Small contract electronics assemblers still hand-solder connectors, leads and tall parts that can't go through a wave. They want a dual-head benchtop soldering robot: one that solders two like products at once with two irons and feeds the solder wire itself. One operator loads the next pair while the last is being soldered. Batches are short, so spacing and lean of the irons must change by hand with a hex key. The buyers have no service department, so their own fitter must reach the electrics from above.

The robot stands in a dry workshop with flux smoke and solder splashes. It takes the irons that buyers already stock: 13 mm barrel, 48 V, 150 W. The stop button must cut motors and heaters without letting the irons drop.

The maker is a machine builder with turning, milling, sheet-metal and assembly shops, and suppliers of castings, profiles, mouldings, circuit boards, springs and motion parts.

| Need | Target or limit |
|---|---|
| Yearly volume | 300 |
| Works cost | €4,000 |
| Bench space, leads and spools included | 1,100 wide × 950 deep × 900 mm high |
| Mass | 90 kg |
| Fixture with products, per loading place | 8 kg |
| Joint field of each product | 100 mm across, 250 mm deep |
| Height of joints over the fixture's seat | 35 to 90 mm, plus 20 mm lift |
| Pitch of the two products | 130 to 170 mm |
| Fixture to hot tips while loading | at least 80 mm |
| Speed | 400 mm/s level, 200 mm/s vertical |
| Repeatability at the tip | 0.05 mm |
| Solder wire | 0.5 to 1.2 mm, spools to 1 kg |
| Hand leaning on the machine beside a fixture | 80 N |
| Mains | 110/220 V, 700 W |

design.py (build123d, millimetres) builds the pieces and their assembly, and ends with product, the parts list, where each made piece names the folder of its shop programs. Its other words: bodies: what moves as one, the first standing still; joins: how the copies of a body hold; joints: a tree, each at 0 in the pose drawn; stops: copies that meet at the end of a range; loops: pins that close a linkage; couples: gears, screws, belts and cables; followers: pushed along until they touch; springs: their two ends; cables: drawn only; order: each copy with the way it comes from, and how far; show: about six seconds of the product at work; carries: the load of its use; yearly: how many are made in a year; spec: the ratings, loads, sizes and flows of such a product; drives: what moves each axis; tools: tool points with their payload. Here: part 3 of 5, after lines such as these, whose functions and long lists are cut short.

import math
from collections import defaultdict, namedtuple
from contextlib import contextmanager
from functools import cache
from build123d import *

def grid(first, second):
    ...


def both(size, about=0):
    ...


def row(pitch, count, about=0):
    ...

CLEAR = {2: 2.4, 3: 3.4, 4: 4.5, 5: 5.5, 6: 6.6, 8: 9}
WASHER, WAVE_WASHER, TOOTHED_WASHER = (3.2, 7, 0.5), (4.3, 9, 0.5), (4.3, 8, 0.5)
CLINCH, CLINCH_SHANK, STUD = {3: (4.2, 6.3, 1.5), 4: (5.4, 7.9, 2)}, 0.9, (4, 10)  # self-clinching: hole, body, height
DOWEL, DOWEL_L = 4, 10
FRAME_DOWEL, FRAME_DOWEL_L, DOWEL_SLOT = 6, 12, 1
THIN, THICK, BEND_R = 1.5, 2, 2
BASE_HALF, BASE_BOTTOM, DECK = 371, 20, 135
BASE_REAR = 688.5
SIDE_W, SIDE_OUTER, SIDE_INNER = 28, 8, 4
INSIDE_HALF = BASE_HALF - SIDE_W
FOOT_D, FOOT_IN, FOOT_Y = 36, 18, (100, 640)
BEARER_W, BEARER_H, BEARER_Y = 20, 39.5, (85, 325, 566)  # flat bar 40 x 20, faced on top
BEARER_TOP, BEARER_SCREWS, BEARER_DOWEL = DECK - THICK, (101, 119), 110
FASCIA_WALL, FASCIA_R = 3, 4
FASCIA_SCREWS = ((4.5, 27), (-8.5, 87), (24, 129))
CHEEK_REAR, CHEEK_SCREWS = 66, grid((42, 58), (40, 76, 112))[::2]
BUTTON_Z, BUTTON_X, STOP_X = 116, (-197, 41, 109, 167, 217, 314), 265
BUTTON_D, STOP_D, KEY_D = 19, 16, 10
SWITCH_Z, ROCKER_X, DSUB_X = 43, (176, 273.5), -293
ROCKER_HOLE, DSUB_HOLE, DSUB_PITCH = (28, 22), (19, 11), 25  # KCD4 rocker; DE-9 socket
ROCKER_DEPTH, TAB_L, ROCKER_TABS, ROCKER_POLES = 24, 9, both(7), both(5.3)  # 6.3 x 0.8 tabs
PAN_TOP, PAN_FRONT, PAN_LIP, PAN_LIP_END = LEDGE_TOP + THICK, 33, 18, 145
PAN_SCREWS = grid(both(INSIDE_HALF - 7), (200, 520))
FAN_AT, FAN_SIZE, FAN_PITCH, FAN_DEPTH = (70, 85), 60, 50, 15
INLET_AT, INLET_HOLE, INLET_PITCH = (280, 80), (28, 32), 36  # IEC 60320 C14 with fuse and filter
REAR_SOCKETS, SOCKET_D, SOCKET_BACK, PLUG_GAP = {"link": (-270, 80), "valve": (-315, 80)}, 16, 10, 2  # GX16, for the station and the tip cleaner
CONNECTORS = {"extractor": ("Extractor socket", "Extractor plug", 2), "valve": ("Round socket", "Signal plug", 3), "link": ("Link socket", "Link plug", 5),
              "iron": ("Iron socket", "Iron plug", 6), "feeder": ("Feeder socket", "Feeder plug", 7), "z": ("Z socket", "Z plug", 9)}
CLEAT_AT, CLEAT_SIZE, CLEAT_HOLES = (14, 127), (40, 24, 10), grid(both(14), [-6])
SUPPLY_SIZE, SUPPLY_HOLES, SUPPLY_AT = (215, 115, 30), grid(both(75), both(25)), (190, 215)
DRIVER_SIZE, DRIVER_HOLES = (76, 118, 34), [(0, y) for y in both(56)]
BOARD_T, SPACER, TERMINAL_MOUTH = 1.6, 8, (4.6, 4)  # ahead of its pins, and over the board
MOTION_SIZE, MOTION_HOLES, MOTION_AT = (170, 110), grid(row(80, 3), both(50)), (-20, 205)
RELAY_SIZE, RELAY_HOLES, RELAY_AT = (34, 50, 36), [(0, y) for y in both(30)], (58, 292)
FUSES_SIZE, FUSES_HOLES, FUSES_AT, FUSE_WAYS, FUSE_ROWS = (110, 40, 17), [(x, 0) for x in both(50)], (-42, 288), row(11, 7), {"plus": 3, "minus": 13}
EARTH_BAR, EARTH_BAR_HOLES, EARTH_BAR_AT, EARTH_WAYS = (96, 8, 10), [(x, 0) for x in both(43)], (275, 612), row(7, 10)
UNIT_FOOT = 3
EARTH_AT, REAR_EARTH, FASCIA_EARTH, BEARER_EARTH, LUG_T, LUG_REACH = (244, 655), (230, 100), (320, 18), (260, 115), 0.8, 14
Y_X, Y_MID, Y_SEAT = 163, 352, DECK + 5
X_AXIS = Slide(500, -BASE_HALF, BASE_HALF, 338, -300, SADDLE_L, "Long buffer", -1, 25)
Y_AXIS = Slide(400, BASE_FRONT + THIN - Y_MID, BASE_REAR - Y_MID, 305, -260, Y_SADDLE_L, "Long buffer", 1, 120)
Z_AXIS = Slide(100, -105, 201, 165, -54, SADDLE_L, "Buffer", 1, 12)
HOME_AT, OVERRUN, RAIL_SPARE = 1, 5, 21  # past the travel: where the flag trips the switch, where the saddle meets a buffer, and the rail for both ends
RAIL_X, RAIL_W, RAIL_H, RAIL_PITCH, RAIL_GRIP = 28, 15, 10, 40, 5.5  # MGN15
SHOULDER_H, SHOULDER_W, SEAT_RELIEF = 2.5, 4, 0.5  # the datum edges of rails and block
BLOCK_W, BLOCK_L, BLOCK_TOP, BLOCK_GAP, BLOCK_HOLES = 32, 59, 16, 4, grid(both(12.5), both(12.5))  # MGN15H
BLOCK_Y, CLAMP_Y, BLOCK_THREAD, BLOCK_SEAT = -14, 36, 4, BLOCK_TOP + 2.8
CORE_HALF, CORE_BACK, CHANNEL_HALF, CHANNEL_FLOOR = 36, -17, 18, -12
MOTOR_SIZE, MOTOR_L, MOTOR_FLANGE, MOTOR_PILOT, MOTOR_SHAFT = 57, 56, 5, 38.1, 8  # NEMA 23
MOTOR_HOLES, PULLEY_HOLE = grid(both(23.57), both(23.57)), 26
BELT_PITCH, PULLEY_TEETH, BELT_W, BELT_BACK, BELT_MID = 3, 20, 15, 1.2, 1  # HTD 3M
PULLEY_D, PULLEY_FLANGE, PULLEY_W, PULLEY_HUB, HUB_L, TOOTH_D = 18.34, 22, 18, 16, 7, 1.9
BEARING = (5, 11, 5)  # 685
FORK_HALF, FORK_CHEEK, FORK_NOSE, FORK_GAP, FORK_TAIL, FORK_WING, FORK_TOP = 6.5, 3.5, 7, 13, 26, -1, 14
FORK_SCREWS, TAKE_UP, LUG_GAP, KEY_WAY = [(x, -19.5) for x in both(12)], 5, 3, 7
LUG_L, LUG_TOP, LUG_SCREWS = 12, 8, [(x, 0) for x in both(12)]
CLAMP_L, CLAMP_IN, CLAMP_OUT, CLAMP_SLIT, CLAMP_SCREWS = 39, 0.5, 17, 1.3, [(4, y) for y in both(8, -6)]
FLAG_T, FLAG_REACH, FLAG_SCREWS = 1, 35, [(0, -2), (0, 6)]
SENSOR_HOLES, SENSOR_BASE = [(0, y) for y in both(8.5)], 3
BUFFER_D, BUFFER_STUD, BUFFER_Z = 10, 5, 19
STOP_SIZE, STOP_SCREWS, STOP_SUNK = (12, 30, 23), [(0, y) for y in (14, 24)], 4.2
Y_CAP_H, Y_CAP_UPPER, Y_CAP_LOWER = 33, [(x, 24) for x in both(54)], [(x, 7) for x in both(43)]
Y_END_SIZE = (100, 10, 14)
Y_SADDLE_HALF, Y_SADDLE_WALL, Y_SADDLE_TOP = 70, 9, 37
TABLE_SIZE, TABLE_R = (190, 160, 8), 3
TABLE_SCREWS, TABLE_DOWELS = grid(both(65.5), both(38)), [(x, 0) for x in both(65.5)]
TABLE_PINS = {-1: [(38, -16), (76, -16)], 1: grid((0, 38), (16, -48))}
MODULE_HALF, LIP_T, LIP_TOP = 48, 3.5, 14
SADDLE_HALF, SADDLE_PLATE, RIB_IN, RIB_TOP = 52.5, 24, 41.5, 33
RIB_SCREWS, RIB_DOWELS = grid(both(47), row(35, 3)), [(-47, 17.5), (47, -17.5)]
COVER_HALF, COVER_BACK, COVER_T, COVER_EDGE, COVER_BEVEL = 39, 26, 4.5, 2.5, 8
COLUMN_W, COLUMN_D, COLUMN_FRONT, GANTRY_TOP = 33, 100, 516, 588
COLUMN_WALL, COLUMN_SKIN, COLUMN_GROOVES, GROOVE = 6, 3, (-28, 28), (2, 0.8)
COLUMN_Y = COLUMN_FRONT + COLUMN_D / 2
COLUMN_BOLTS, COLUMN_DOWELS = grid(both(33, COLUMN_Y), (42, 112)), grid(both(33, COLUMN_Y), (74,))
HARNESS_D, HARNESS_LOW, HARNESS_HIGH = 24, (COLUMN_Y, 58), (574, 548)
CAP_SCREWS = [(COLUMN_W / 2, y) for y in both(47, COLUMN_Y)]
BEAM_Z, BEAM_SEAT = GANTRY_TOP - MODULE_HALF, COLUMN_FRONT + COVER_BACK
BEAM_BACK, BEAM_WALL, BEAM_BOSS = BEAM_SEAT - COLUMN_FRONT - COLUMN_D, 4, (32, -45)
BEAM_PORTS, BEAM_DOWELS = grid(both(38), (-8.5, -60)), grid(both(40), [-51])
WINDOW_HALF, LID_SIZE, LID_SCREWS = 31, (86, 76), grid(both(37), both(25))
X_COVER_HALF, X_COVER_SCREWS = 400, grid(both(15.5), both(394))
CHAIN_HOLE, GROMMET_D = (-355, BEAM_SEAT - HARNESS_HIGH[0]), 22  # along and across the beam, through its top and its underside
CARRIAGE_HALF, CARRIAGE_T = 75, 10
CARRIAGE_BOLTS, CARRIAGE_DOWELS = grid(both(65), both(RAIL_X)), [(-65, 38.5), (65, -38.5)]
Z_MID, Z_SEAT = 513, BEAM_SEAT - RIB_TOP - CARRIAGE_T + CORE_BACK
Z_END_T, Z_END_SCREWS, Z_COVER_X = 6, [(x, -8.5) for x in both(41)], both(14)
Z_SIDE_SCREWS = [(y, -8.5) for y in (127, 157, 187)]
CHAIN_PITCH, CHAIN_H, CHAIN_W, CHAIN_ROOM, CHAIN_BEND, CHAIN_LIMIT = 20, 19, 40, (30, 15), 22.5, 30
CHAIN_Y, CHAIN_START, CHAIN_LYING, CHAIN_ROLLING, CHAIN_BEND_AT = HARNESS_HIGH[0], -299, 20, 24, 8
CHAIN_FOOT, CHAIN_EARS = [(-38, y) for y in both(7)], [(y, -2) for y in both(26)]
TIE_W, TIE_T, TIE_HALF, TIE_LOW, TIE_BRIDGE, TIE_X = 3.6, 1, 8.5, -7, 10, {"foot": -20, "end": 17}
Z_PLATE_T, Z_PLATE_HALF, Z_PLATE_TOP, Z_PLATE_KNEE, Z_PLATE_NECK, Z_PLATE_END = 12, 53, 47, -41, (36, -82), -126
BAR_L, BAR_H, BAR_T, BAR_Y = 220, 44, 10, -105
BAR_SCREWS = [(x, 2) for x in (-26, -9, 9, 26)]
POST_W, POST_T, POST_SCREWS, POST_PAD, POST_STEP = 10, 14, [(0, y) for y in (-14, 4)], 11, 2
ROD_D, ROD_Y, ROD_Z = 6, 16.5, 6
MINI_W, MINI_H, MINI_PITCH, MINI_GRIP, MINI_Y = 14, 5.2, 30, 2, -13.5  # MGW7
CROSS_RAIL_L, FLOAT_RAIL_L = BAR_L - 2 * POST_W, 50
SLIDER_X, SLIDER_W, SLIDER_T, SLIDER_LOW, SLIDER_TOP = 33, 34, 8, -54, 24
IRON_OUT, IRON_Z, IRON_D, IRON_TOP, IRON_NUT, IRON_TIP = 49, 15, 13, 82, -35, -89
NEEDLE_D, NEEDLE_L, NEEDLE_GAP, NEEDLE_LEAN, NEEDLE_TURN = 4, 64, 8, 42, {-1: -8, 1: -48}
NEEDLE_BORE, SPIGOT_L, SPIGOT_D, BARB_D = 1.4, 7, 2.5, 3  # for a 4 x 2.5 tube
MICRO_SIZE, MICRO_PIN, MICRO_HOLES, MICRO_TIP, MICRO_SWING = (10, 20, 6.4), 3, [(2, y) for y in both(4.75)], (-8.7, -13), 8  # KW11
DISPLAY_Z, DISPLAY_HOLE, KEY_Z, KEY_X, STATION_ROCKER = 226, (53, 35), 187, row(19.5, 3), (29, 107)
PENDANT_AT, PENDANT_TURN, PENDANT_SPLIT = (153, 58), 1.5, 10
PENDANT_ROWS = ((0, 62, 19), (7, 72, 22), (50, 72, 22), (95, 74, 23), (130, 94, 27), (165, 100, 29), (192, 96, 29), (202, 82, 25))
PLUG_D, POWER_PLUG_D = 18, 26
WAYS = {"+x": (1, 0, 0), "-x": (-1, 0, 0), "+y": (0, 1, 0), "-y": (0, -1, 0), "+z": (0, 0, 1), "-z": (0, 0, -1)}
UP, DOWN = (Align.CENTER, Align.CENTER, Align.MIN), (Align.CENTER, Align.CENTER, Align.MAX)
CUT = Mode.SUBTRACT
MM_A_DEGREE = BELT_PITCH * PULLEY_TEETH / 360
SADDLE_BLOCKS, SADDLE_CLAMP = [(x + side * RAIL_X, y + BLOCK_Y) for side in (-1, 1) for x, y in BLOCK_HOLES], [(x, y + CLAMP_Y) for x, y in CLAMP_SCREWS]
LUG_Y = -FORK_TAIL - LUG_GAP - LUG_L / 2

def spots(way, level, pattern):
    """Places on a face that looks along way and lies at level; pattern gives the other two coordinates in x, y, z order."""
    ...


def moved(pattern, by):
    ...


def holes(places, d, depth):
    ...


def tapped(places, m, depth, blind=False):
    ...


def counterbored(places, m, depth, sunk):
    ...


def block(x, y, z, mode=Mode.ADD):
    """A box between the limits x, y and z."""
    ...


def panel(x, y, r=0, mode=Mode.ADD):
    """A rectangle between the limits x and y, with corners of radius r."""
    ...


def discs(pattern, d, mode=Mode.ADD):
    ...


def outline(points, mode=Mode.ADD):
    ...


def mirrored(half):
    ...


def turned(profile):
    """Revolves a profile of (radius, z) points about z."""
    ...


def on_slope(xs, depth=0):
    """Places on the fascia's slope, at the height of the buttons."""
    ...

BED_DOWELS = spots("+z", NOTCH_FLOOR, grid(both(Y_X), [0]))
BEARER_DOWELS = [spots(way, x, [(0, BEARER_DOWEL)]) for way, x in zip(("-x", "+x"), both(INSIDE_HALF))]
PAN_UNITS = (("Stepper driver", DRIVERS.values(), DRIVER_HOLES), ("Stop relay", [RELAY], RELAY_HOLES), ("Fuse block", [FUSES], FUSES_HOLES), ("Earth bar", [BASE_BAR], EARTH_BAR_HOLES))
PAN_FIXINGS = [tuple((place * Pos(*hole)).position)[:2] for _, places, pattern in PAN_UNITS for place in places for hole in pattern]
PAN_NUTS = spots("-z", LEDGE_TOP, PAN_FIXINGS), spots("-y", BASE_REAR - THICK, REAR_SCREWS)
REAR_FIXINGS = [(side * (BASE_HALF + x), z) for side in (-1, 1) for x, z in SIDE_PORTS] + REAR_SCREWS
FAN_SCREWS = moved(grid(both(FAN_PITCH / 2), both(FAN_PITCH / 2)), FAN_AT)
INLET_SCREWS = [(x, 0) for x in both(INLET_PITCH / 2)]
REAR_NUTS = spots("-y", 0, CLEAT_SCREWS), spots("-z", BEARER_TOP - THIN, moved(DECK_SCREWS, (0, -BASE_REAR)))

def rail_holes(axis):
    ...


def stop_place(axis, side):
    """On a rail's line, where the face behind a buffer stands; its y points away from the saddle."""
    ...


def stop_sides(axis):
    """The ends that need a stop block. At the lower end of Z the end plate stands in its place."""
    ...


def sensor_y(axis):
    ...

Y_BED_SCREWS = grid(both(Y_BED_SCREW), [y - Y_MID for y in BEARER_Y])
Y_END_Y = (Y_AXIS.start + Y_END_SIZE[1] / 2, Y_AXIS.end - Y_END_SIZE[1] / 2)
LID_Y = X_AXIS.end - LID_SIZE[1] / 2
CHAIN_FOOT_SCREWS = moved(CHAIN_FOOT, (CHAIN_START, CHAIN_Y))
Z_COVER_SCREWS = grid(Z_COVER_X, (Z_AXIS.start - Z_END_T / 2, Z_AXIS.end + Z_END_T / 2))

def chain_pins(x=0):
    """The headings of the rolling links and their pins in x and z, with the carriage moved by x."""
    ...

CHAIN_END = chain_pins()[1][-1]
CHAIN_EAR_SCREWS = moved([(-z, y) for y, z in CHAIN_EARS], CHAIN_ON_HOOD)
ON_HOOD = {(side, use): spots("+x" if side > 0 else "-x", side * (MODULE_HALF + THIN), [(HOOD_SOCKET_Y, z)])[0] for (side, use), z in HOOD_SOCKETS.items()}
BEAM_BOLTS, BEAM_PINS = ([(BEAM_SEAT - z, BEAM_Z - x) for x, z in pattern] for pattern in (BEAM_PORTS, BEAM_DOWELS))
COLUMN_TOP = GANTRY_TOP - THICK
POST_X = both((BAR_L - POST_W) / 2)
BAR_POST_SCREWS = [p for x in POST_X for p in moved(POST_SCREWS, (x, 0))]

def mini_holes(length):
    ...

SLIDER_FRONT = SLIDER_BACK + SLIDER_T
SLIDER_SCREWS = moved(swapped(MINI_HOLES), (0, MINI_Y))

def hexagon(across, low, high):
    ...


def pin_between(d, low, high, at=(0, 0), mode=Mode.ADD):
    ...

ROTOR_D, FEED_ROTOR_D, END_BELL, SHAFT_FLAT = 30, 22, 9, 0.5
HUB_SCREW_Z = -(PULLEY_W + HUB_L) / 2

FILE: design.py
def make_stop_mushroom():
    with BuildPart() as mushroom:
        with BuildSketch(Plane.XZ):
            with BuildLine():
                Polyline((0, 21), (0, 7), (9, 7), (9, 9), (15, 10), (15, 16.5))
                ThreePointArc((15, 16.5), (8, 19.8), (0, 21))
            make_face()
        revolve(axis=Axis.Z)
    return mushroom.part


def make_key():
    r = KEY_D / 2
    with BuildPart() as key:
        turned([(0, -16), (r - 1, -16), (r - 1, -8), (r, -8), (r, 0), (6.3, 0), (6.3, 1.5), (5, 2.6), (0, 3)])
    return key.part


def snap_body(hole, depth, wall, rim, proud):
    """A bezel, a body that passes through a panel's hole, and a barb on each end behind the panel."""
    half = hole[0] / 2 - 0.1
    with BuildSketch() as bezel:
        RectangleRounded(hole[0] + 2 * rim, hole[1] + 2 * rim, 1)
    extrude(bezel.sketch, proud)
    with BuildSketch() as body:
        RectangleRounded(2 * half, hole[1] - 0.2, 1.8)
    extrude(body.sketch, -depth)
    with BuildSketch(Plane.XZ) as barbs:
        outline(mirrored([(half - 1, -wall - 6), (half + 0.6, -wall), (half - 1, -wall)]))
        for x in both(half - 1.6):
            panel(both(0.6, x), (-wall - 6, -wall), mode=CUT)
    extrude(barbs.sketch, 4, both=True)


ROCKER_WELL = (21, 18)


def make_rocker_body(wall):
    with BuildPart() as body:
        snap_body(ROCKER_HOLE, ROCKER_DEPTH, wall, 1.5, 2)
        for x, y in grid(ROCKER_TABS, ROCKER_POLES):
            block(both(0.4, x), both(3.15, y), (-ROCKER_DEPTH - TAB_L, -ROCKER_DEPTH))
        block(both(ROCKER_WELL[0] / 2), both(ROCKER_WELL[1] / 2), (0, 2), CUT)
    return body.part


@cache
def make_rocker():
    half = ROCKER_WELL[0] / 2 - 0.3
    with BuildPart() as rocker:
        with BuildSketch(Plane.XZ):
            outline([(-half, 0), (half, 0), (half, 2.6), (0, 3.4), (1 - half, 7)])
        extrude(amount=ROCKER_WELL[1] / 2 - 0.3, both=True)
    return rocker.part


def make_display():
    with BuildPart() as display:
        snap_body(DISPLAY_HOLE, 14, THICK, 1.5, 1)
    return display.part


def d_shape(width, height):
    with BuildSketch() as shape:
        Trapezoid(width, height, 80, rotation=180)
        fillet(shape.vertices(), height / 4)
    return shape.sketch


DSUB_SHELL, DSUB_INSERT, DSUB_PINS = (17.8, 9.2), (16.4, 8), grid(row(2.77, 5), [1.4]) + grid(row(2.77, 4), [-1.4])


def make_dsub_shell():
    """Its flange lies behind the panel, on z = 0."""
    shell, insert = d_shape(*DSUB_SHELL), d_shape(*DSUB_INSERT)
    with BuildPart() as socket:
        block(both(15.5), both(6.3), (-3, 0))
        block(both(9.5), both(5.3), (-10, 0))
        extrude(shell, 6)
        extrude(insert, 6, mode=CUT)
        tapped(spots("+z", 0, grid(both(DSUB_PITCH / 2), [0])), 3, 3)
    return socket.part


def make_dsub_insert():
    shape = d_shape(*DSUB_INSERT)
    with BuildPart() as insert:
        extrude(shape, 6.2)
        holes(spots("+z", 6.2, DSUB_PINS), 1.2, 4)
    return insert.part


def make_jack_post():
    with BuildPart() as post:
        hexagon(4.8, 0, 4.8)
        pin_between(3, -6, 0)
        pin_between(2.6, 1, 4.8, mode=CUT)
    return post.part


def make_inlet():
    with BuildPart() as inlet:
        with BuildSketch():
            RectangleRounded(INLET_PITCH + 8, INLET_HOLE[1] + 3, 4)
            discs(INLET_SCREWS, CLEAR[3], CUT)
        extrude(amount=3)
        with BuildSketch():
            RectangleRounded(INLET_HOLE[0] - 0.4, INLET_HOLE[1] - 0.4, 1.5)
        extrude(amount=-42)
        block(both(12), (-3, 13), (-14, 3), CUT)
        for x, y in ((-7, 3), (0, 7), (7, 3)):
            block(both(1, x), both(2, y), (-14, -2))
    return inlet.part


def pole_pattern(poles):
    """On a circle; from seven poles, one of them in the middle."""
    ring = poles - (poles > 6)
    return [(3.8 * math.cos(2 * math.pi * k / ring), 3.8 * math.sin(2 * math.pi * k / ring)) for k in range(ring)] + [(0, 0)] * (poles - ring)


def make_round_socket(use):
    with BuildPart() as socket:
        turned([(0, -SOCKET_BACK), (SOCKET_D / 2, -SOCKET_BACK), (SOCKET_D / 2, 0), (9.5, 0), (9.5, 1.5), (SOCKET_D / 2, 1.5), (SOCKET_D / 2, 7), (6.3, 7), (6.3, 0), (0, 0)])
        for at in pole_pattern(CONNECTORS[use][2]):
            pin_between(1.5, 0, 6, at)
    return socket.part


def make_round_plug(use, d=PLUG_D):
    """Its coupling nut opens toward -z, and its tail clamps the cord."""
    r = d / 2
    with BuildPart() as plug:
        turned([(0, 5), (r - 1, 5), (r - 1, 0), (r, 0), (r, 9), (r - 1.5, 10), (r - 1.5, 1.1 * d), (r, 1.15 * d), (r, 1.4 * d), (0.55 * r, 1.6 * d), (0.55 * r, 2 * d), (0, 2 * d)])
        holes(spots("-z", 5, pole_pattern(CONNECTORS[use][2])), d / 10, 5)
    return plug.part


def make_fan():
    with BuildPart() as fan:
        with BuildSketch():
            RectangleRounded(FAN_SIZE, FAN_SIZE, 4)
            discs([(0, 0)], FAN_SIZE - 3, CUT)
            discs([(0, 0)], FAN_SIZE / 2.4)
            with PolarLocations(FAN_SIZE / 3, 7):
                Rectangle(FAN_SIZE / 3, 2.5, rotation=20)
        extrude(amount=FAN_DEPTH)
        holes(spots("-z", 0, moved(FAN_SCREWS, (-FAN_AT[0], -FAN_AT[1]))), 4.3, FAN_DEPTH)
    return fan.part


def make_cord_cleat():
    width, height, depth = CLEAT_SIZE
    with BuildPart() as cleat:
        with BuildSketch():
            RectangleRounded(width, height, 3)
        extrude(amount=depth)
        block(both(4), (-height, 6), (0, 7), CUT)
        counterbored(spots("+z", depth, CLEAT_HOLES), 3, depth, depth - 4.5)
    return cleat.part


def make_grommet(hole, wall):
    r = hole / 2
    with BuildPart() as grommet:
        turned([(r - 1, 1.5), (r + 1.5, 1.5), (r + 1.5, 0), (r, 0), (r, -wall), (r + 0.7, -wall), (r - 0.2, -wall - 2), (r - 1, -wall - 2)])
    return grommet.part


def terminal_row(count, pitch, x, top):
    """Screw heads of a terminal strip that runs along y."""
    holes(spots("+z", top, grid([x], row(pitch, count))), 0.7 * pitch, 2)


@cache
def make_supply():
    length, width, height = SUPPLY_SIZE
    with BuildPart() as supply:
        Box(length, width, height, align=UP)
        block((-length / 2, 16 - length / 2), both(width), (height / 2, height), CUT)
        terminal_row(9, 9.5, 8 - length / 2, height / 2)
        holes(spots("+z", height, [(50, 15)]), 56, 1.5)
        tapped(spots("-z", 0, SUPPLY_HOLES), 4, 6)
    return supply.part


def make_driver():
    width, length, height = DRIVER_SIZE
    with BuildPart() as driver:
        Box(width, length, UNIT_FOOT, align=UP)
        block((-width / 2, width / 2 - 10), both(length / 2 - 8), (0, height))
        block((0, width / 2), both(44), (0, 20))
        terminal_row(12, 5.08, width / 2 - 5, 20)
        holes(spots("+z", UNIT_FOOT, DRIVER_HOLES), CLEAR[4], UNIT_FOOT)
    return driver.part


def make_relay():
    with BuildPart() as relay:
        Box(*RELAY_SIZE, align=UP)
        block(both(7), both(RELAY_HOLES[1][1] + 5), (0, UNIT_FOOT))
        holes(spots("+z", UNIT_FOOT, RELAY_HOLES), CLEAR[4], UNIT_FOOT)
        for x, y in grid(both(9), row(15, 3)):
            block(both(3.2, x), both(0.4, y), (0, RELAY_SIZE[2] + 8))
    return relay.part


def make_fuse_block():
    """Its last way takes the supply; each of the other six has a blade fuse, pulled out from above."""
    length, width, height = FUSES_SIZE
    with BuildPart() as fuses:
        Box(length, width, UNIT_FOOT, align=UP)
        Box(length - 22, width, height, align=UP)
        for x in FUSE_WAYS[:-1]:
            block(both(2, x), both(5.5, -11), (height, height + 9))
        holes(spots("+z", height, grid(FUSE_WAYS, FUSE_ROWS.values())), 7, 5)
        holes(spots("+z", UNIT_FOOT, FUSES_HOLES), CLEAR[4], UNIT_FOOT)
    return fuses.part


def make_earth_bar():
    """Each way takes one wire under a screw of its own."""
    length, width, height = EARTH_BAR
    with BuildPart() as bar:
        Box(length, width, UNIT_FOOT, align=UP)
        Box(length - 22, width, height, align=UP)
        for x in EARTH_WAYS:
            pin_between(5.5, height, height + 2.5, (x, 0))
        holes(spots("+y", width / 2, grid(EARTH_WAYS, [height / 2])), 3.5, width)
        holes(spots("+z", UNIT_FOOT, EARTH_BAR_HOLES), CLEAR[4], UNIT_FOOT)
    return bar.part


def make_earth_lug():
    with BuildPart() as lug:
        with BuildSketch():
            discs([(0, 0)], 8)
            panel(both(2), (0, LUG_REACH))
            discs([(0, 0)], 4.3, CUT)
        extrude(amount=LUG_T)
        block(both(2), (8, LUG_REACH), (0, 4))
    return lug.part


def chain_cheeks(x, outer):
    """The two side plates of a chain joint about x: the outer pair has the eyes, the inner pair the studs."""
    inside, mid, outside = CHAIN_ROOM[0] / 2, (CHAIN_ROOM[0] + CHAIN_W) / 4, CHAIN_W / 2
    for way, side in (("-y", -1), ("+y", 1)):
        if outer:
            holes(spots(way, side * (mid + 0.1), [(x, 0)]), CHAIN_H + 0.6, mid + 0.1)
            with Locations(*spots(way, side * outside, [(x, 0)])):
                Cylinder(CHAIN_H / 2, outside - mid - 0.1, align=DOWN)
            holes(spots(way, side * outside, [(x, 0)]), 6, outside - mid)
        else:
            holes(spots(way, side * outside, [(x, 0)]), CHAIN_H + 0.6, outside - mid + 0.1)
            with Locations(*spots(way, side * inside, [(x, 0)])):
                Cylinder(CHAIN_H / 2, mid - inside - 0.1, align=UP)
                Cylinder(2.9, outside - inside - 0.4, align=UP)


def chain_sides(start, end, layer):
    inside, mid, outside = CHAIN_ROOM[0] / 2, (CHAIN_ROOM[0] + CHAIN_W) / 4, CHAIN_W / 2
    low, high = {"inner": (inside, mid - 0.1), "outer": (mid + 0.1, outside), "both": (inside, outside)}[layer]
    for side in (-1, 1):
        block((start, end), (side * low, side * high), both(CHAIN_H / 2))


def make_chain_link():
    """From its eye at the origin to its studs one pitch along x."""
    web = both(3, CHAIN_PITCH / 2)
    with BuildPart() as link:
        chain_sides(0, web[0], "outer")
        chain_sides(*web, "both")
        chain_sides(web[1], CHAIN_PITCH, "inner")
        chain_cheeks(0, outer=True)
        chain_cheeks(CHAIN_PITCH, outer=False)
        for side in (-1, 1):
            block(web, both(CHAIN_ROOM[0] / 2), (side * CHAIN_ROOM[1] / 2, side * CHAIN_H / 2))
    return link.part


def tie_bridge(x):
    """Two cross bars and a bridge between them, to which a tie draws the cables."""
    top = (CHAIN_ROOM[1] / 2, CHAIN_H / 2)
    block(both(TIE_BRIDGE / 2, x), both(TIE_HALF), top)
    for end in both(TIE_BRIDGE / 2, x):
        block(both(1.5, end), both(CHAIN_ROOM[0] / 2), top)


def make_cable_tie():
    with BuildPart() as tie:
        with BuildSketch(Plane.YZ):
            panel(both(TIE_HALF + TIE_T), (TIE_LOW - TIE_T, CHAIN_H / 2 + TIE_T), TIE_T)
            panel(both(TIE_HALF), (TIE_LOW, CHAIN_H / 2), mode=CUT)
        extrude(amount=TIE_W / 2, both=True)
        block(both(2.5), both(2.5), (CHAIN_H / 2, CHAIN_H / 2 + 3.5))
    return tie.part


def make_chain_foot():
    sole = both(5, CHAIN_FOOT[0][0])
    with BuildPart() as foot:
        chain_sides(sole[0], -7, "both")
        chain_sides(-7, 0, "inner")
        chain_cheeks(0, outer=False)
        tie_bridge(TIE_X["foot"])
        block(sole, both(CHAIN_ROOM[0] / 2), (-CHAIN_H / 2, -CHAIN_ROOM[1] / 2))
        holes(spots("+z", 0, CHAIN_FOOT), CLEAR[4], CHAIN_H)
    return foot.part


CHAIN_END_L = CHAIN_END[0] - X_AXIS.shown - MODULE_HALF - THIN


def make_chain_end():
    with BuildPart() as end:
        chain_sides(0, 7, "outer")
        chain_sides(7, CHAIN_END_L, "both")
        chain_cheeks(0, outer=True)
        tie_bridge(TIE_X["end"])
        block((CHAIN_END_L - 3, CHAIN_END_L), both(CHAIN_EARS[1][0] + 4), both(CHAIN_H / 2))
        block((0, CHAIN_END_L), both(CHAIN_ROOM[0] / 2), both(CHAIN_ROOM[1] / 2), CUT)
        holes(spots("+x", CHAIN_END_L, CHAIN_EARS), CLEAR[3], 3)
    return end.part


TIP_TOP, TIP_D, HEATER_D = -52, 8, 4.6


def make_iron_handle():
    r = IRON_D / 2
    with BuildPart() as handle:
        turned([(HEATER_D / 2, IRON_NUT - 8), (r - 0.5, IRON_NUT - 8), (r - 0.5, IRON_NUT), (r, IRON_NUT), (r, IRON_TOP - 1), (r - 1, IRON_TOP), (4, IRON_TOP), (4, IRON_TOP + 4),
                (2.6, IRON_TOP + 4), (2.6, IRON_TOP - 4), (r - 1.2, IRON_TOP - 4), (r - 1.2, IRON_NUT + 10), (HEATER_D / 2, IRON_NUT + 10)])
    return handle.part


def make_iron_heater():
    """With its thermocouple"""
    with BuildPart() as heater:
        pin_between(HEATER_D, IRON_TIP + 15, IRON_NUT + 20)
    return heater.part


def make_iron_nut():
    with BuildPart() as nut:
        hexagon(15, IRON_NUT - 12, IRON_NUT - 1)
        turned([(0, IRON_NUT), (7, IRON_NUT), (7, IRON_NUT - 14), (5, IRON_NUT - 15), (5, IRON_TIP + 21), (0, IRON_TIP + 21)])
        pin_between(IRON_D - 1, IRON_NUT - 8, IRON_NUT, mode=CUT)
        pin_between(TIP_D, IRON_TIP, IRON_NUT, mode=CUT)
    return nut.part


def make_iron_tip():
    with BuildPart() as tip:
        turned([(0, IRON_TIP), (1, IRON_TIP), (1.8, IRON_TIP + 5), (TIP_D / 2, IRON_TIP + 11), (TIP_D / 2, TIP_TOP), (HEATER_D / 2, TIP_TOP), (HEATER_D / 2, IRON_TIP + 15), (0, IRON_TIP + 15)])
    return tip.part


def make_needle():
    """The feed tube is pushed over the two barbs of its spigot, which hold it against the push of the wire; the spigot's mouth is funnelled."""
    root, bore = NEEDLE_L - SPIGOT_L, NEEDLE_BORE / 2
    barbs = [(d / 2, root + z) for z in (1.5, 4) for d in (SPIGOT_D, BARB_D)]
    with BuildPart() as needle:
        turned([(bore, 0), (bore + 0.2, 0), (bore + 0.2, 11), (NEEDLE_D / 2, 15), (NEEDLE_D / 2, root - 3), (2.75, root - 2), (2.75, root), (SPIGOT_D / 2, root), *barbs,
                (SPIGOT_D / 2, NEEDLE_L), (SPIGOT_D / 2 - 0.05, NEEDLE_L), (bore, NEEDLE_L - 2)])
    return needle.part


FITTING_L, FITTING_THREAD = 15, 6.5


def make_tube_fitting():
    with BuildPart() as fitting:
        pin_between(9, 0, FITTING_L)
        hexagon(9, 0, 5)
        pin_between(5, 0, FITTING_THREAD, mode=CUT)
        pin_between(2.5, 0, FITTING_L, mode=CUT)
        pin_between(4.1, FITTING_THREAD + 1, FITTING_L, mode=CUT)
    return fitting.part


def make_fitting_collar():
    with BuildPart() as collar:
        turned([(r, FITTING_L + z) for r, z in ((2.05, 0), (3, 0), (3, 1.5), (4.5, 1.5), (4.5, 3), (2.05, 3))])
    return collar.part


def make_microswitch():
    width, length, height = MICRO_SIZE
    with BuildPart() as switch:
        with BuildSketch():
            Rectangle(width, length)
            discs(MICRO_HOLES, CLEAR[2], CUT)
        extrude(amount=height)
        with BuildSketch(Plane.XY.offset(1.5)):
            for y in row(8, 3):
                panel((0, width / 2 + MICRO_PIN), both(0.3, y))
        extrude(amount=height - 3)
    return switch.part

def make_switch_lever():
    face, (x, y) = -MICRO_SIZE[0] / 2, MICRO_TIP
    with BuildPart() as lever:
        with BuildSketch(Plane.XY.offset(1.2)):
            outline([(face, 8), (face - 0.6, 8), (x, y), (x + 0.3, y), (face - 0.35, 7.7), (face, 7.7)])
        extrude(amount=MICRO_SIZE[2] - 2.4)
    return lever.part


@cache
def pendant_body():
    with BuildPart() as body:
        for y, width, height in PENDANT_ROWS:
            with BuildSketch(Plane.XZ.offset(-y)):
                panel(both(width / 2), (0, height), 7)
        loft(ruled=True)
    return body.part


KEYPAD, PENDANT_WINDOW, PENDANT_PORT = (both(27), (16, 112), 20), (both(33), (140, 186), 26), (both(16), (-1, 6), (4, 15))


def make_pendant_shell(upper):
    with BuildPart() as shell:
        add(pendant_body())
        split(bisect_by=Plane.XY.offset(PENDANT_SPLIT), keep=Keep.TOP if upper else Keep.BOTTOM)
        block(*PENDANT_PORT, CUT)
        if upper:
            for x, y, floor in (KEYPAD, PENDANT_WINDOW):
                block(x, y, (floor, 2 * floor), CUT)
    return shell.part


def make_pendant_keys():
    x, y, floor = KEYPAD
    with BuildPart() as keys:
        block(x, y, (floor, floor + 1.5))
        with BuildSketch(Plane.XY.offset(floor)):
            with Locations(*grid(row(10.5, 5), row(11.5, 8, sum(y) / 2))):
                RectangleRounded(8.5, 8.5, 1.5)
        extrude(amount=3.5)
    return keys.part


def make_pendant_screen():
    x, y, floor = PENDANT_WINDOW
    with BuildPart() as screen:
        block(x, y, (floor, floor + 1.5))
    return screen.part


def make_pendant_socket():
    x, y, z = PENDANT_PORT
    shell, insert = d_shape(*DSUB_SHELL), d_shape(*DSUB_INSERT)
    mouth = Plane(origin=(0, y[1] - 2, sum(z) / 2), x_dir=(1, 0, 0), z_dir=(0, -1, 0))
    with BuildPart() as socket:
        block(x, (y[1] - 2, y[1]), z)
        extrude(mouth * shell, 5)
        extrude(mouth * insert, 5, mode=CUT)
        with Locations(*(mouth.location * Pos(*at) for at in DSUB_PINS)):
            Cylinder(0.5, 4.5, align=UP)
        with Locations(*spots("-y", y[1] - 2, grid(both(DSUB_PITCH / 2), [sum(z) / 2]))):
            Cylinder(2.5, 5, align=UP)
    return socket.part


# ======== Where each copy goes, in the order of assembly

PLACES, BODIES, JOINS, BENCHES = defaultdict(list), defaultdict(list), [], [[]]
JOINTS, STOPS, COUPLES, DRIVES, SPRINGS, FOLLOWERS, TOOLS = [], [], [], [], [], [], []
HERE = Location()
HAND = {-1: "left", 1: "right"}


def point(frame, *at):
    return [round(v, 3) for v in (frame * Pos(*at)).position]


def heading(frame, way):
    return [round(v, 4) + 0 for v in (frame * Pos(*WAYS.get(way, way))).position - frame.position]


def copy(piece, place, body):
    PLACES[piece].append(place)
    BODIES[body].append(name := f"{piece}-{len(PLACES[piece])}")
    return name


def step(names, way, travel):
    BENCHES[-1].append({"put": names, "in_place": way} if isinstance(way, str) else {"put": names, "from": way, "travel": travel})
    return names


def put(piece, frame, places=(HERE,), body="frame", way="+z", travel=40):
    """Copies of a piece at places in a frame; they come in together from way, which the first of them sees in its own coordinates."""
    places = [frame * place for place in places]
    return step([copy(piece, place, body) for place in places], heading(places[0], way), travel)


def put_unit(parts, place, way="+z", travel=40):
    """The parts of one bought unit, as (piece, body)."""
    return step([copy(piece, place, body) for piece, body in parts], heading(place, way), travel)


def screws(kind, m, length, frame, places, body="frame"):
    """On carriage, head and tables they are set with thread locker, all but the setting screws."""
    return put(f"{kind} screw M{m}x{length}", frame, places, body, travel=length + 12)


def dowels(size, frame, places, sunk, into, body="frame"):
    names = put("Dowel {}x{}".format(*size), frame, [place * Pos(0, 0, -sunk) for place in places], body, travel=size[1] + 10)
    JOINS.extend([name, into, "press"] for name in names)


def clinch_nuts(m, frame, places, into, body="frame"):
    JOINS.extend([name, into, "press"] for name in put(f"Clinch nut M{m}", frame, places, body, travel=8))


@contextmanager
def bench(frame, way, travel):
    """What is put inside is built aside, and then comes in as one."""
    BENCHES.append([])
    yield
    steps = BENCHES.pop()
    name = "with " + next(step["put"][0] for step in steps if "put" in step).lstrip("@")
    BENCHES[-1] += [{"group": name, "steps": steps}, {"put": ["@" + name], "from": heading(frame, way), "travel": travel}]


def joint(name, kind, on, moves, frame, at, way, **more):
    JOINTS.append({"name": name, "type": kind, "on": on, "moves": moves, "at": point(frame, *at), "axis": heading(frame, way), **more})


def facing(origin, way, x_way):
    return Plane(origin=origin, x_dir=WAYS[x_way], z_dir=WAYS[way]).location


def behind(depth):
    return Pos(0, 0, -depth) * Rot(180, 0, 0)


def panel_part(piece, nut, frame, places, wall, body="frame"):
    for place in places:
        put_unit([(p, body) for p in piece], frame * place)
        put(nut, frame * place, [behind(wall)], body, travel=32)


def round_socket(use, place, wall, body="frame"):
    panel_part(CONNECTORS[use][:1], "Panel nut", place, [HERE], wall, body)


def round_plug(use, socket, body="frame"):
    put(CONNECTORS[use][1], socket, [Pos(0, 0, PLUG_GAP)], body, travel=15)


def rocker_switch(body, rocker, place, panel_copy):
    JOINS.append([put_unit([(body, "frame"), (rocker, "frame")], place)[0], panel_copy, "snap"])


def mains_inlet(place, wall):
    put("Mains inlet", place, travel=50)
    screws("Button", 3, 8, place, spots("+z", 3, INLET_SCREWS))
    put("Nut M3", place, spots("-z", -wall, INLET_SCREWS), travel=45)


def earth_lug(place):
    """On a spot that is masked bare, under a toothed washer. Gives the place for its nut or screw."""
    put("Earth lug", place, travel=12)
    put("Toothed washer", place, [Pos(0, 0, LUG_T)], travel=12)
    return [Pos(0, 0, LUG_T + TOOTHED_WASHER[2])]


def earth_stud(place, wall, clinched_into=None):
    """place lies on the inside of a wall; the stud is clinched in flush, or is a screw."""
    if clinched_into:
        JOINS.append([*put("Stud M{}x{}".format(*STUD), place, [Pos(0, 0, -wall)], way="-z"), clinched_into, "press"])
    else:
        screws("Button", 4, 10, place, [behind(wall)])
    put("Nut M4", place, earth_lug(place), travel=12)
    return place


def board_on_spacers(piece, frame, pattern):
    """frame lies on the inside of a 2 mm sheet."""
    put("Board spacer", frame, spots("+z", 0, pattern))
    screws("Button", 3, 5, frame, spots("-z", -THICK, pattern))
    put(piece, frame, [Pos(0, 0, SPACER)])
    screws("Button", 3, 5, frame, spots("+z", SPACER + BOARD_T, pattern))


def end_buffer(name, frame, axis, side, fixed, saddle):
    buffer, = put(axis.buffer, frame * stop_place(axis, side), spots("-y", 0, [(0, BUFFER_Z)]), fixed, travel=12)
    STOPS.append({"joint": name, "at": side * (axis.travel / 2 + OVERRUN) - axis.shown, "between": [saddle, buffer]})


def end_stops(name, frame, axis, fixed, saddle):
    for side in stop_sides(axis):
        with bench(frame, "+z", 40):
            put("Stop block", stop := frame * stop_place(axis, side), body=fixed)
            end_buffer(name, frame, axis, side, fixed, saddle)
        screws("Cap", 4, 25, stop, spots("+z", STOP_SIZE[2] - STOP_SUNK, STOP_SCREWS), fixed)


def belt_drive(name, letter, frame, axis, fixed, moving, saddle, speed):
    """Rails, motor, idler, belt, home switch and saddle of one linear axis. Each rail is pushed against its shoulder. Gives the saddle's frame and its copy."""
    at, rotor, idler = frame * Pos(0, axis.shown, 0), f"{name} rotor", f"{name} idler"
    put(f"{letter} rail", frame, [Pos(x, BLOCK_Y, 0) for x in both(RAIL_X)], fixed)
    screws("Cap", 3, 10, frame, spots("+z", RAIL_GRIP, grid(both(RAIL_X), rail_holes(axis))), fixed)
    put("Ball block", at, [Pos(x, BLOCK_Y, 0) for x in both(RAIL_X)], moving, "+y", axis.end - axis.shown + BLOCK_L)
    put("Home switch", switch := frame * Pos(0, sensor_y(axis), CHANNEL_FLOOR), body=fixed)
    screws("Button", 3, 6, switch, spots("+z", SENSOR_BASE, SENSOR_HOLES), fixed)
    motor = frame * Pos(0, axis.motor, CORE_BACK)
    with bench(frame, "-z", 100):
        parts = [("Z stator", fixed), ("Z rotor", rotor), ("Z brake", fixed)] if letter == "Z" else [("Stator", fixed), ("Rotor", rotor)]
        stator, shaft, *brake = put_unit(parts, motor)
        pulley, = put("Pulley", wheel := frame * Pos(0, axis.motor, BELT_MID), body=rotor)
        for way, top in (("+x", PULLEY_HUB / 2 - SHAFT_FLAT), ("+y", PULLEY_HUB / 2)):
            screws("Set", 4, 4, wheel, spots(way, top, [(0, HUB_SCREW_Z)]), rotor)
    screws("Cap", 4, 10, motor, spots("-z", -MOTOR_FLANGE, MOTOR_HOLES), fixed)
    tail = frame * Pos(0, axis.idler, 0)
    with bench(frame, "+z", 50):
        fork, = put("Idler fork", tail, body=fixed)
        with bench(frame, "+y", 30):
            roller, = put("Idler", tail, [Pos(0, 0, BELT_MID)], idler)
            put("Bearing spacer", tail, [Pos(0, 0, BELT_MID - PULLEY_W / 2 + BEARING[2])], fixed)
            for end in (tail * Pos(0, 0, BELT_MID) * turn for turn in (HERE, Rot(180, 0, 0))):
                rings = put_unit([("Bearing inner ring", fixed), ("Bearing outer ring", idler)], end * Pos(0, 0, PULLEY_W / 2 - BEARING[2]))
                JOINS.append([rings[1], roller, "press"])
                put("Shim", end, [Pos(0, 0, PULLEY_W / 2)], fixed)
        dowels((BEARING[0], FORK_TOP - CHANNEL_FLOOR), tail, [Pos(0, 0, FORK_TOP)], FORK_TOP - CHANNEL_FLOOR, fork, fixed)
    put("Tension lug", lug := tail * Pos(0, LUG_Y, 0), body=fixed)
    screws("Cap", 4, 16, lug, spots("+z", FORK_WING, LUG_SCREWS), fixed)
    belt, = step([copy(f"{letter} belt", frame, fixed)], "threaded", 0)
    screws("Cap", 4, 25, lug, spots("-y", -LUG_L / 2, [(0, BELT_MID)]), fixed)
    screws("Cap", 4, 16, tail, spots("+z", FORK_WING, FORK_SCREWS), fixed)
    with bench(frame, "+z", 40):
        clamp, = put("Belt clamp", grip := at * Pos(0, CLAMP_Y, 0), body=moving)
        face, way, ahead, out = (CLAMP_IN - FLAG_T, "+x", "+y", "-z") if axis.home > 0 else (CLAMP_IN, "-x", "-y", "+z")
        put("Home flag", grip, [facing((face, 0, 0), way, ahead)], moving, out)
        screws("Button", 3, 4, grip, spots("-x", CLAMP_IN - FLAG_T, FLAG_SCREWS), moving)
    carrier, = put(saddle, at, body=moving)
    for length, pattern in ((6, SADDLE_BLOCKS), (8, SADDLE_CLAMP)):
        screws("Cap", 3, length, at, spots("+z", BLOCK_SEAT, pattern), moving)

    joint(name, "slide", fixed, moving, at, (RAIL_X, BLOCK_Y, RAIL_H), "+y", range=list(both(axis.travel / 2 + OVERRUN, -axis.shown)))
    joint(f"{name} motor", "hinge", fixed, rotor, motor, (0, 0, 0), "+z")
    joint(idler, "hinge", fixed, idler, tail, (0, 0, BELT_MID), "+z")
    COUPLES.append({"follows": f"{name} motor", "drive": name, "ratio": 1 / MM_A_DEGREE, "between": [pulley, clamp], "belt": belt})
    COUPLES.append({"follows": idler, "drive": f"{name} motor", "between": [roller, pulley], "belt": belt})
    DRIVES.append({"joint": name, "by": [stator, shaft], "rated": 75, "peak": 125, "speed": speed, "brake": bool(brake)})  # 0.7 N m running and 1.2 holding, on a pitch radius of 9.55
    return at, carrier


# ---- Base
RAILS = {-1: put("Left side rail", Pos(-BASE_HALF, 0, 0))[0]}
for y in BEARER_Y:
    with bench(HERE, "+x", 30):
        bearer, = put("Bearer", at := Pos(0, y, 0))
        for places in BEARER_DOWELS:
            dowels((DOWEL, DOWEL_L), at, places, 6, bearer)
        if y in BEARER_Y[::2]:
            dowels((FRAME_DOWEL, FRAME_DOWEL_L), at, BED_DOWELS, 7, bearer)
RAILS[1], = put("Right side rail", Pos(BASE_HALF, 0, 0), way="+x")
for side, way in ((-1, "-x"), (1, "+x")):
    put("Cap screw M6x16", HERE, spots(way, side * (INSIDE_HALF + SIDE_INNER), grid(BEARER_Y, BEARER_SCREWS)), travel=45)
    JOINS.append([*put("Harness grommet", HERE, spots(way, side * BASE_HALF, [HARNESS_LOW])), RAILS[side], "snap"])
BEARER_LUG = facing((BEARER_EARTH[0], BEARER_Y[-1] + BEARER_W / 2, BEARER_EARTH[1]), "+y", "+x")
screws("Button", 4, 8, BEARER_LUG, earth_lug(BEARER_LUG))
put("Foot", HERE, [Pos(x, y, BASE_BOTTOM) for x, y in grid(both(BASE_HALF - FOOT_IN), FOOT_Y)], way="-z")
with bench(HERE, "-y", 60):
    FASCIA, = put("Fascia", HERE)
    FASCIA_LUG = earth_stud(Pos(*FASCIA_EARTH, BASE_BOTTOM + FASCIA_WALL), FASCIA_WALL)
    panel_part(["Push button"], "Button nut", HERE, on_slope(BUTTON_X), FASCIA_WALL)
    panel_part(["Stop switch", "Stop mushroom"], "Panel nut", HERE, on_slope([STOP_X]), FASCIA_WALL)
    for colour, x in zip(("Green", "Red"), ROCKER_X):
        rocker_switch("Rocker body", f"{colour} rocker", facing((x, 0, SWITCH_Z), "-y", "+x"), FASCIA)
    put_unit([("Pendant socket shell", "frame"), ("Pendant socket insert", "frame")], place := facing((DSUB_X, FASCIA_WALL, SWITCH_Z), "-y", "+x"), "-z")
    put("Jack post", place, spots("+z", FASCIA_WALL, grid(both(DSUB_PITCH / 2), [0])))
for side, way, out in ((-1, "-x", "-z"), (1, "+x", "+z")):
    put("Cheek", facing((side * (BASE_HALF + THIN / 2) - THIN / 2, 0, 0), "+x", "+y"), way=out)
    screws("Button", 3, 8, HERE, spots(way, side * (BASE_HALF + THIN), FASCIA_SCREWS))
    screws("Button", 4, 8, HERE, spots(way, side * (BASE_HALF + THIN), CHEEK_SCREWS))

# ---- Electrics. They are built on the pan, and wired to the rest from above while the deck is open
with bench(HERE, "+y", BASE_REAR):
    pan, = put("Floor pan", HERE)
    for places in PAN_NUTS:
        clinch_nuts(4, HERE, places, pan)
    BASE_LUG = earth_stud(Pos(*EARTH_AT, PAN_TOP) * Rot(0, 0, 180), THICK, pan)
    put("Motor supply", MOTOR_SUPPLY := Pos(*SUPPLY_AT, PAN_TOP))
    screws("Button", 4, 6, MOTOR_SUPPLY, spots("-z", -THICK, SUPPLY_HOLES))
    for piece, places, _ in PAN_UNITS:
        put(piece, HERE, places)
    screws("Button", 4, 8, HERE, spots("+z", PAN_TOP + UNIT_FOOT, PAN_FIXINGS))
    board_on_spacers("Motion board", MOTION_BOARD := Pos(*MOTION_AT, PAN_TOP), MOTION_HOLES)
screws("Button", 4, 8, HERE, spots("+z", PAN_TOP, PAN_SCREWS))

# ---- Y units
Y_FRAME = {side: Pos(side * Y_X, Y_MID, Y_SEAT) for side in (-1, 1)}
for side, name in ((-1, "y1"), (1, "y2")):
    frame, table = Y_FRAME[side], f"{HAND[side]} table"
    with bench(frame, "+z", 110):
        put("Y bed", frame)
        at, saddle = belt_drive(name, "Y", frame, Y_AXIS, "frame", table, "Y saddle", 500)
        put("Y end block", frame, [Pos(0, y, 0) for y in Y_END_Y])
        screws("Cap", 4, 20, frame, spots("+z", Y_END_SIZE[2], grid(both(RAIL_X), Y_END_Y)))
        end_stops(name, frame, Y_AXIS, "frame", saddle)
    screws("Button", 5, 16, frame, spots("+z", -SEAT_RELIEF, Y_BED_SCREWS))
    put("Y cover", frame)
    for end in (frame * Pos(0, Y_AXIS.start, 0), frame * Pos(0, Y_AXIS.end, 0) * Rot(0, 0, 180)):
        put("Y end cap", end, way="-y")
        screws("Button", 3, 8, end, spots("-y", -THIN, Y_CAP_UPPER))
        screws("Button", 4, 8, end, spots("-y", -THIN, Y_CAP_LOWER))
    dowels((DOWEL, DOWEL_L), at, spots("+z", Y_SADDLE_TOP, TABLE_DOWELS), 6, saddle, table)
    top, = put("Table", at := at * Pos(0, 0, Y_SADDLE_TOP), body=table)
    screws("Cap", 4, 12, at, spots("+z", TABLE_SIZE[2] - 4.4, TABLE_SCREWS), table)
    put("Locating pin", at, spots("+z", TABLE_SIZE[2], TABLE_PINS[side]), table)
    TOOLS.append({"on": top, "at": point(at, 0, 0, TABLE_SIZE[2]), "payload_kg": 8})

# ---- Rear panel
REAR = BASE_REAR + THIN
ON_REAR = {use: spots("+y", REAR, [at])[0] for use, at in REAR_SOCKETS.items()}
with bench(HERE, "+y", 60):
    plate, = put("Rear panel", at := Pos(0, BASE_REAR, 0))
    for places in REAR_NUTS:
        clinch_nuts(3, at, places, plate)
    put("Fan", facing((FAN_AT[0], BASE_REAR, FAN_AT[1]), "-y", "+x"))
    screws("Button", 4, 20, HERE, spots("+y", REAR, FAN_SCREWS))
    put("Nut M4", HERE, spots("-y", BASE_REAR - FAN_DEPTH, FAN_SCREWS))
    mains_inlet(facing((INLET_AT[0], REAR, INLET_AT[1]), "+y", "-x"), THIN)
    for use, place in ON_REAR.items():
        round_socket(use, place, THIN)
    REAR_LUG = earth_stud(facing((REAR_EARTH[0], BASE_REAR, REAR_EARTH[1]), "-y", "-x"), THIN)
screws("Button", 4, 8, HERE, spots("+y", REAR, REAR_FIXINGS))


# ---- Gantry
def column(side, way):
    dowels((FRAME_DOWEL, FRAME_DOWEL_L), HERE, spots(way, side * BASE_HALF, COLUMN_DOWELS), 7, RAILS[side])
    put(f"{HAND[side].title()} column", Pos(side * BASE_HALF, 0, 0), way=way)
    put("Cap screw M8x16", HERE, spots(way, side * (BASE_HALF + COLUMN_WALL), COLUMN_BOLTS), travel=50)


def bolt_beam(side, way):
    put("Cap screw M6x20", HERE, spots(way, side * (BASE_HALF + COLUMN_WALL), BEAM_BOLTS), travel=50)
    put("Column cap", Pos(side * (BASE_HALF + COLUMN_W / 2), COLUMN_Y, COLUMN_TOP))
    screws("Button", 3, 8, HERE, spots("+z", GANTRY_TOP, [(side * (BASE_HALF + x), y) for x, y in CAP_SCREWS]))


X_FRAME = facing((0, BEAM_SEAT, BEAM_Z), "-y", "-z")
column(-1, "-x")
with bench(HERE, "+x", 40):
    BEAM, = put("Beam", X_FRAME)
    X_SADDLE, saddle = belt_drive("x", "X", X_FRAME, X_AXIS, "frame", "carriage", "Saddle", 500)
    end_stops("x", X_FRAME, X_AXIS, "frame", saddle)
    dowels((DOWEL, DOWEL_L), X_SADDLE, spots("+z", RIB_TOP, RIB_DOWELS), 6, saddle, "carriage")
    put("Motor lid", lid := X_FRAME * Pos(0, LID_Y, BEAM_BACK), way="-z")
    screws("Button", 3, 6, lid, spots("-z", -THIN, LID_SCREWS))
    for way, x in zip(("-x", "+x"), both(MODULE_HALF)):
        JOINS.append([*put("Grommet", X_FRAME, spots(way, x, [CHAIN_HOLE])), BEAM, "snap"])
    for way, y in (("-y", X_AXIS.start), ("+y", X_AXIS.end)):
        dowels((FRAME_DOWEL, FRAME_DOWEL_L), X_FRAME, spots(way, y, BEAM_DOWELS), 7, BEAM)
bolt_beam(-1, "-x")
column(1, "+x")
bolt_beam(1, "+x")
put("X cover", X_FRAME)
screws("Button", 4, 10, X_FRAME, spots("+z", COVER_BACK + COVER_T, X_COVER_SCREWS))
plate, = put("Carriage plate", at := X_SADDLE * Pos(0, 0, RIB_TOP), body="carriage")
screws("Cap", 4, 12, at, spots("+z", CARRIAGE_T - 6, RIB_SCREWS), "carriage")
dowels((DOWEL, DOWEL_L), at, spots("+z", CARRIAGE_T, CARRIAGE_DOWELS), 6, plate, "carriage")

# ---- Z unit
Z_FRAME = facing((X_AXIS.shown, Z_SEAT, Z_MID), "-y", "+x")
with bench(Z_FRAME, "+z", 160):
    put("Z housing", Z_FRAME, body="carriage")
    Z_SADDLE, saddle = belt_drive("z", "Z", Z_FRAME, Z_AXIS, "carriage", "z slide", "Saddle", 250)
    end_stops("z", Z_FRAME, Z_AXIS, "carriage", saddle)
    dowels((DOWEL, DOWEL_L), Z_SADDLE, spots("+z", RIB_TOP, RIB_DOWELS), 6, saddle, "z slide")
    with bench(Z_FRAME, "-y", 40):
        put("Z end", Z_FRAME, [facing((0, Z_AXIS.start, 0), "-y", "+x")], "carriage")
        end_buffer("z", Z_FRAME, Z_AXIS, -1, "carriage", saddle)
    put("Z end", Z_FRAME, [facing((0, Z_AXIS.end + Z_END_T, 0), "-y", "+x")], "carriage", "-z")
    for way, face in (("-y", Z_AXIS.start - Z_END_T), ("+y", Z_AXIS.end + Z_END_T)):
        screws("Button", 4, 12, Z_FRAME, spots(way, face, Z_END_SCREWS), "carriage")
    put("Z cover", Z_FRAME, body="carriage")
    screws("Button", 3, 10, Z_FRAME, spots("+z", COVER_BACK + COVER_T, Z_COVER_SCREWS), "carriage")
screws("Cap", 5, 16, at, spots("-z", 0, CARRIAGE_BOLTS), "carriage")
with bench(Z_FRAME, "+y", 100):
    hood, = put("Z hood", Z_FRAME, body="carriage")
    clinch_nuts(3, Z_FRAME, spots("-x", MODULE_HALF, CHAIN_EAR_SCREWS), hood, "carriage")
    for (_, use), place in ON_HOOD.items():
        round_socket(use, Z_FRAME * place, THIN, "carriage")
for side, way in ((-1, "-x"), (1, "+x")):
    put(f"{HAND[side].title()} feeder bracket", Z_FRAME, body="carriage", way=way)
    screws("Button", 4, 10, Z_FRAME, spots(way, side * (MODULE_HALF + THIN + THICK), Z_SIDE_SCREWS), "carriage")

# ---- Drag chain. Its links snap together; those that never lift off the beam stand with the frame
chain_foot, = put("Chain foot", start := Pos(CHAIN_START, CHAIN_Y, GANTRY_TOP + CHAIN_H / 2))
screws("Button", 4, 6, HERE, spots("+z", GANTRY_TOP + (CHAIN_H - CHAIN_ROOM[1]) / 2, CHAIN_FOOT_SCREWS))
chain_end, = put("Chain end", end := Pos(CHAIN_END[0], CHAIN_Y, CHAIN_END[1]) * Rot(0, 180, 0), body="carriage", way="-x")
screws("Button", 3, 6, end, spots("-x", CHAIN_END_L - 3, CHAIN_EARS), "carriage")
for place, bracket, body in ((start * Pos(TIE_X["foot"], 0, 0), chain_foot, "frame"), (end * Pos(TIE_X["end"], 0, 0), chain_end, "carriage")):
    JOINS.append([*step([copy("Cable tie", place, body)], "tied", 0), bracket, "tie"])
for k in range(CHAIN_LYING):
    step([copy("Chain link", Pos(CHAIN_START + k * CHAIN_PITCH, CHAIN_Y, GANTRY_TOP + CHAIN_H / 2), "frame")], "opened", 0)


def chain_bends(x):
    headings = chain_pins(x)[0]
    return [b - a for a, b in zip([0, *headings], headings)]


LINKS = [Pos(x, CHAIN_Y, z) * Rot(0, -turn, 0) for turn, (x, z) in zip(*chain_pins())]
for k, (place, bend) in enumerate(zip(LINKS, chain_bends(0))):
    step([copy("Chain link", place, f"link {k}")], "opened", 0)
    joint(f"chain {k}", "hinge", f"link {k - 1}" if k else "frame", f"link {k}", place, (0, 0, 0), "-y", range=[-bend - 2 * bool(k), CHAIN_LIMIT - bend], limp=True)

# ---- Head
Z_PLATE = Z_SADDLE * Pos(0, 0, RIB_TOP)
BAR = Z_PLATE * Pos(0, BAR_Y, Z_PLATE_T + BAR_T)
IRON, NEEDLE, sliders = {}, {}, {}
with bench(Z_PLATE, "+z", 40):
    put("Z plate", Z_PLATE, body="z slide")
    put("Crossbar", BAR, body="z slide")
    screws("Cap", 4, 16, BAR, spots("-z", 4.5 - BAR_T - Z_PLATE_T, BAR_SCREWS), "z slide")
    put("Cross rail", BAR, [Pos(0, MINI_Y, 0) * Rot(0, 0, 90)], "z slide")
    screws("Cap", 3, 6, BAR, spots("+z", MINI_GRIP, grid(mini_holes(CROSS_RAIL_L), [MINI_Y])), "z slide")
    for side, hand in HAND.items():
        at, slider = BAR * Pos(side * SLIDER_X, 0, 0), f"{hand} slider"
        put("Mini block", at, [Pos(0, MINI_Y, 0) * Rot(0, 0, -90 * side)], slider, "+y", BAR_L / 2)
        sliders[side], = put("Slider", at, body=slider)
        screws("Cap", 3, 6, at, spots("+z", SLIDER_FRONT - 4.5, SLIDER_SCREWS), slider)
    posts = put("Rod post", BAR, [Pos(x, 0, 0) for x in POST_X], "z slide")
    screws("Cap", 3, 12, BAR, spots("-z", 4 - BAR_T, BAR_POST_SCREWS), "z slide")
    rod, = put("Lock rod", BAR, [Pos(0, ROD_Y, ROD_Z) * Rot(0, 90, 0)], "z slide", travel=BAR_L + 10)
    screws("Set", 3, 5, BAR, spots("+z", POST_T, grid(POST_X, [ROD_Y])), "z slide")
screws("Cap", 4, 12, Z_PLATE, spots("+z", Z_PLATE_T - 8, RIB_SCREWS), "z slide")
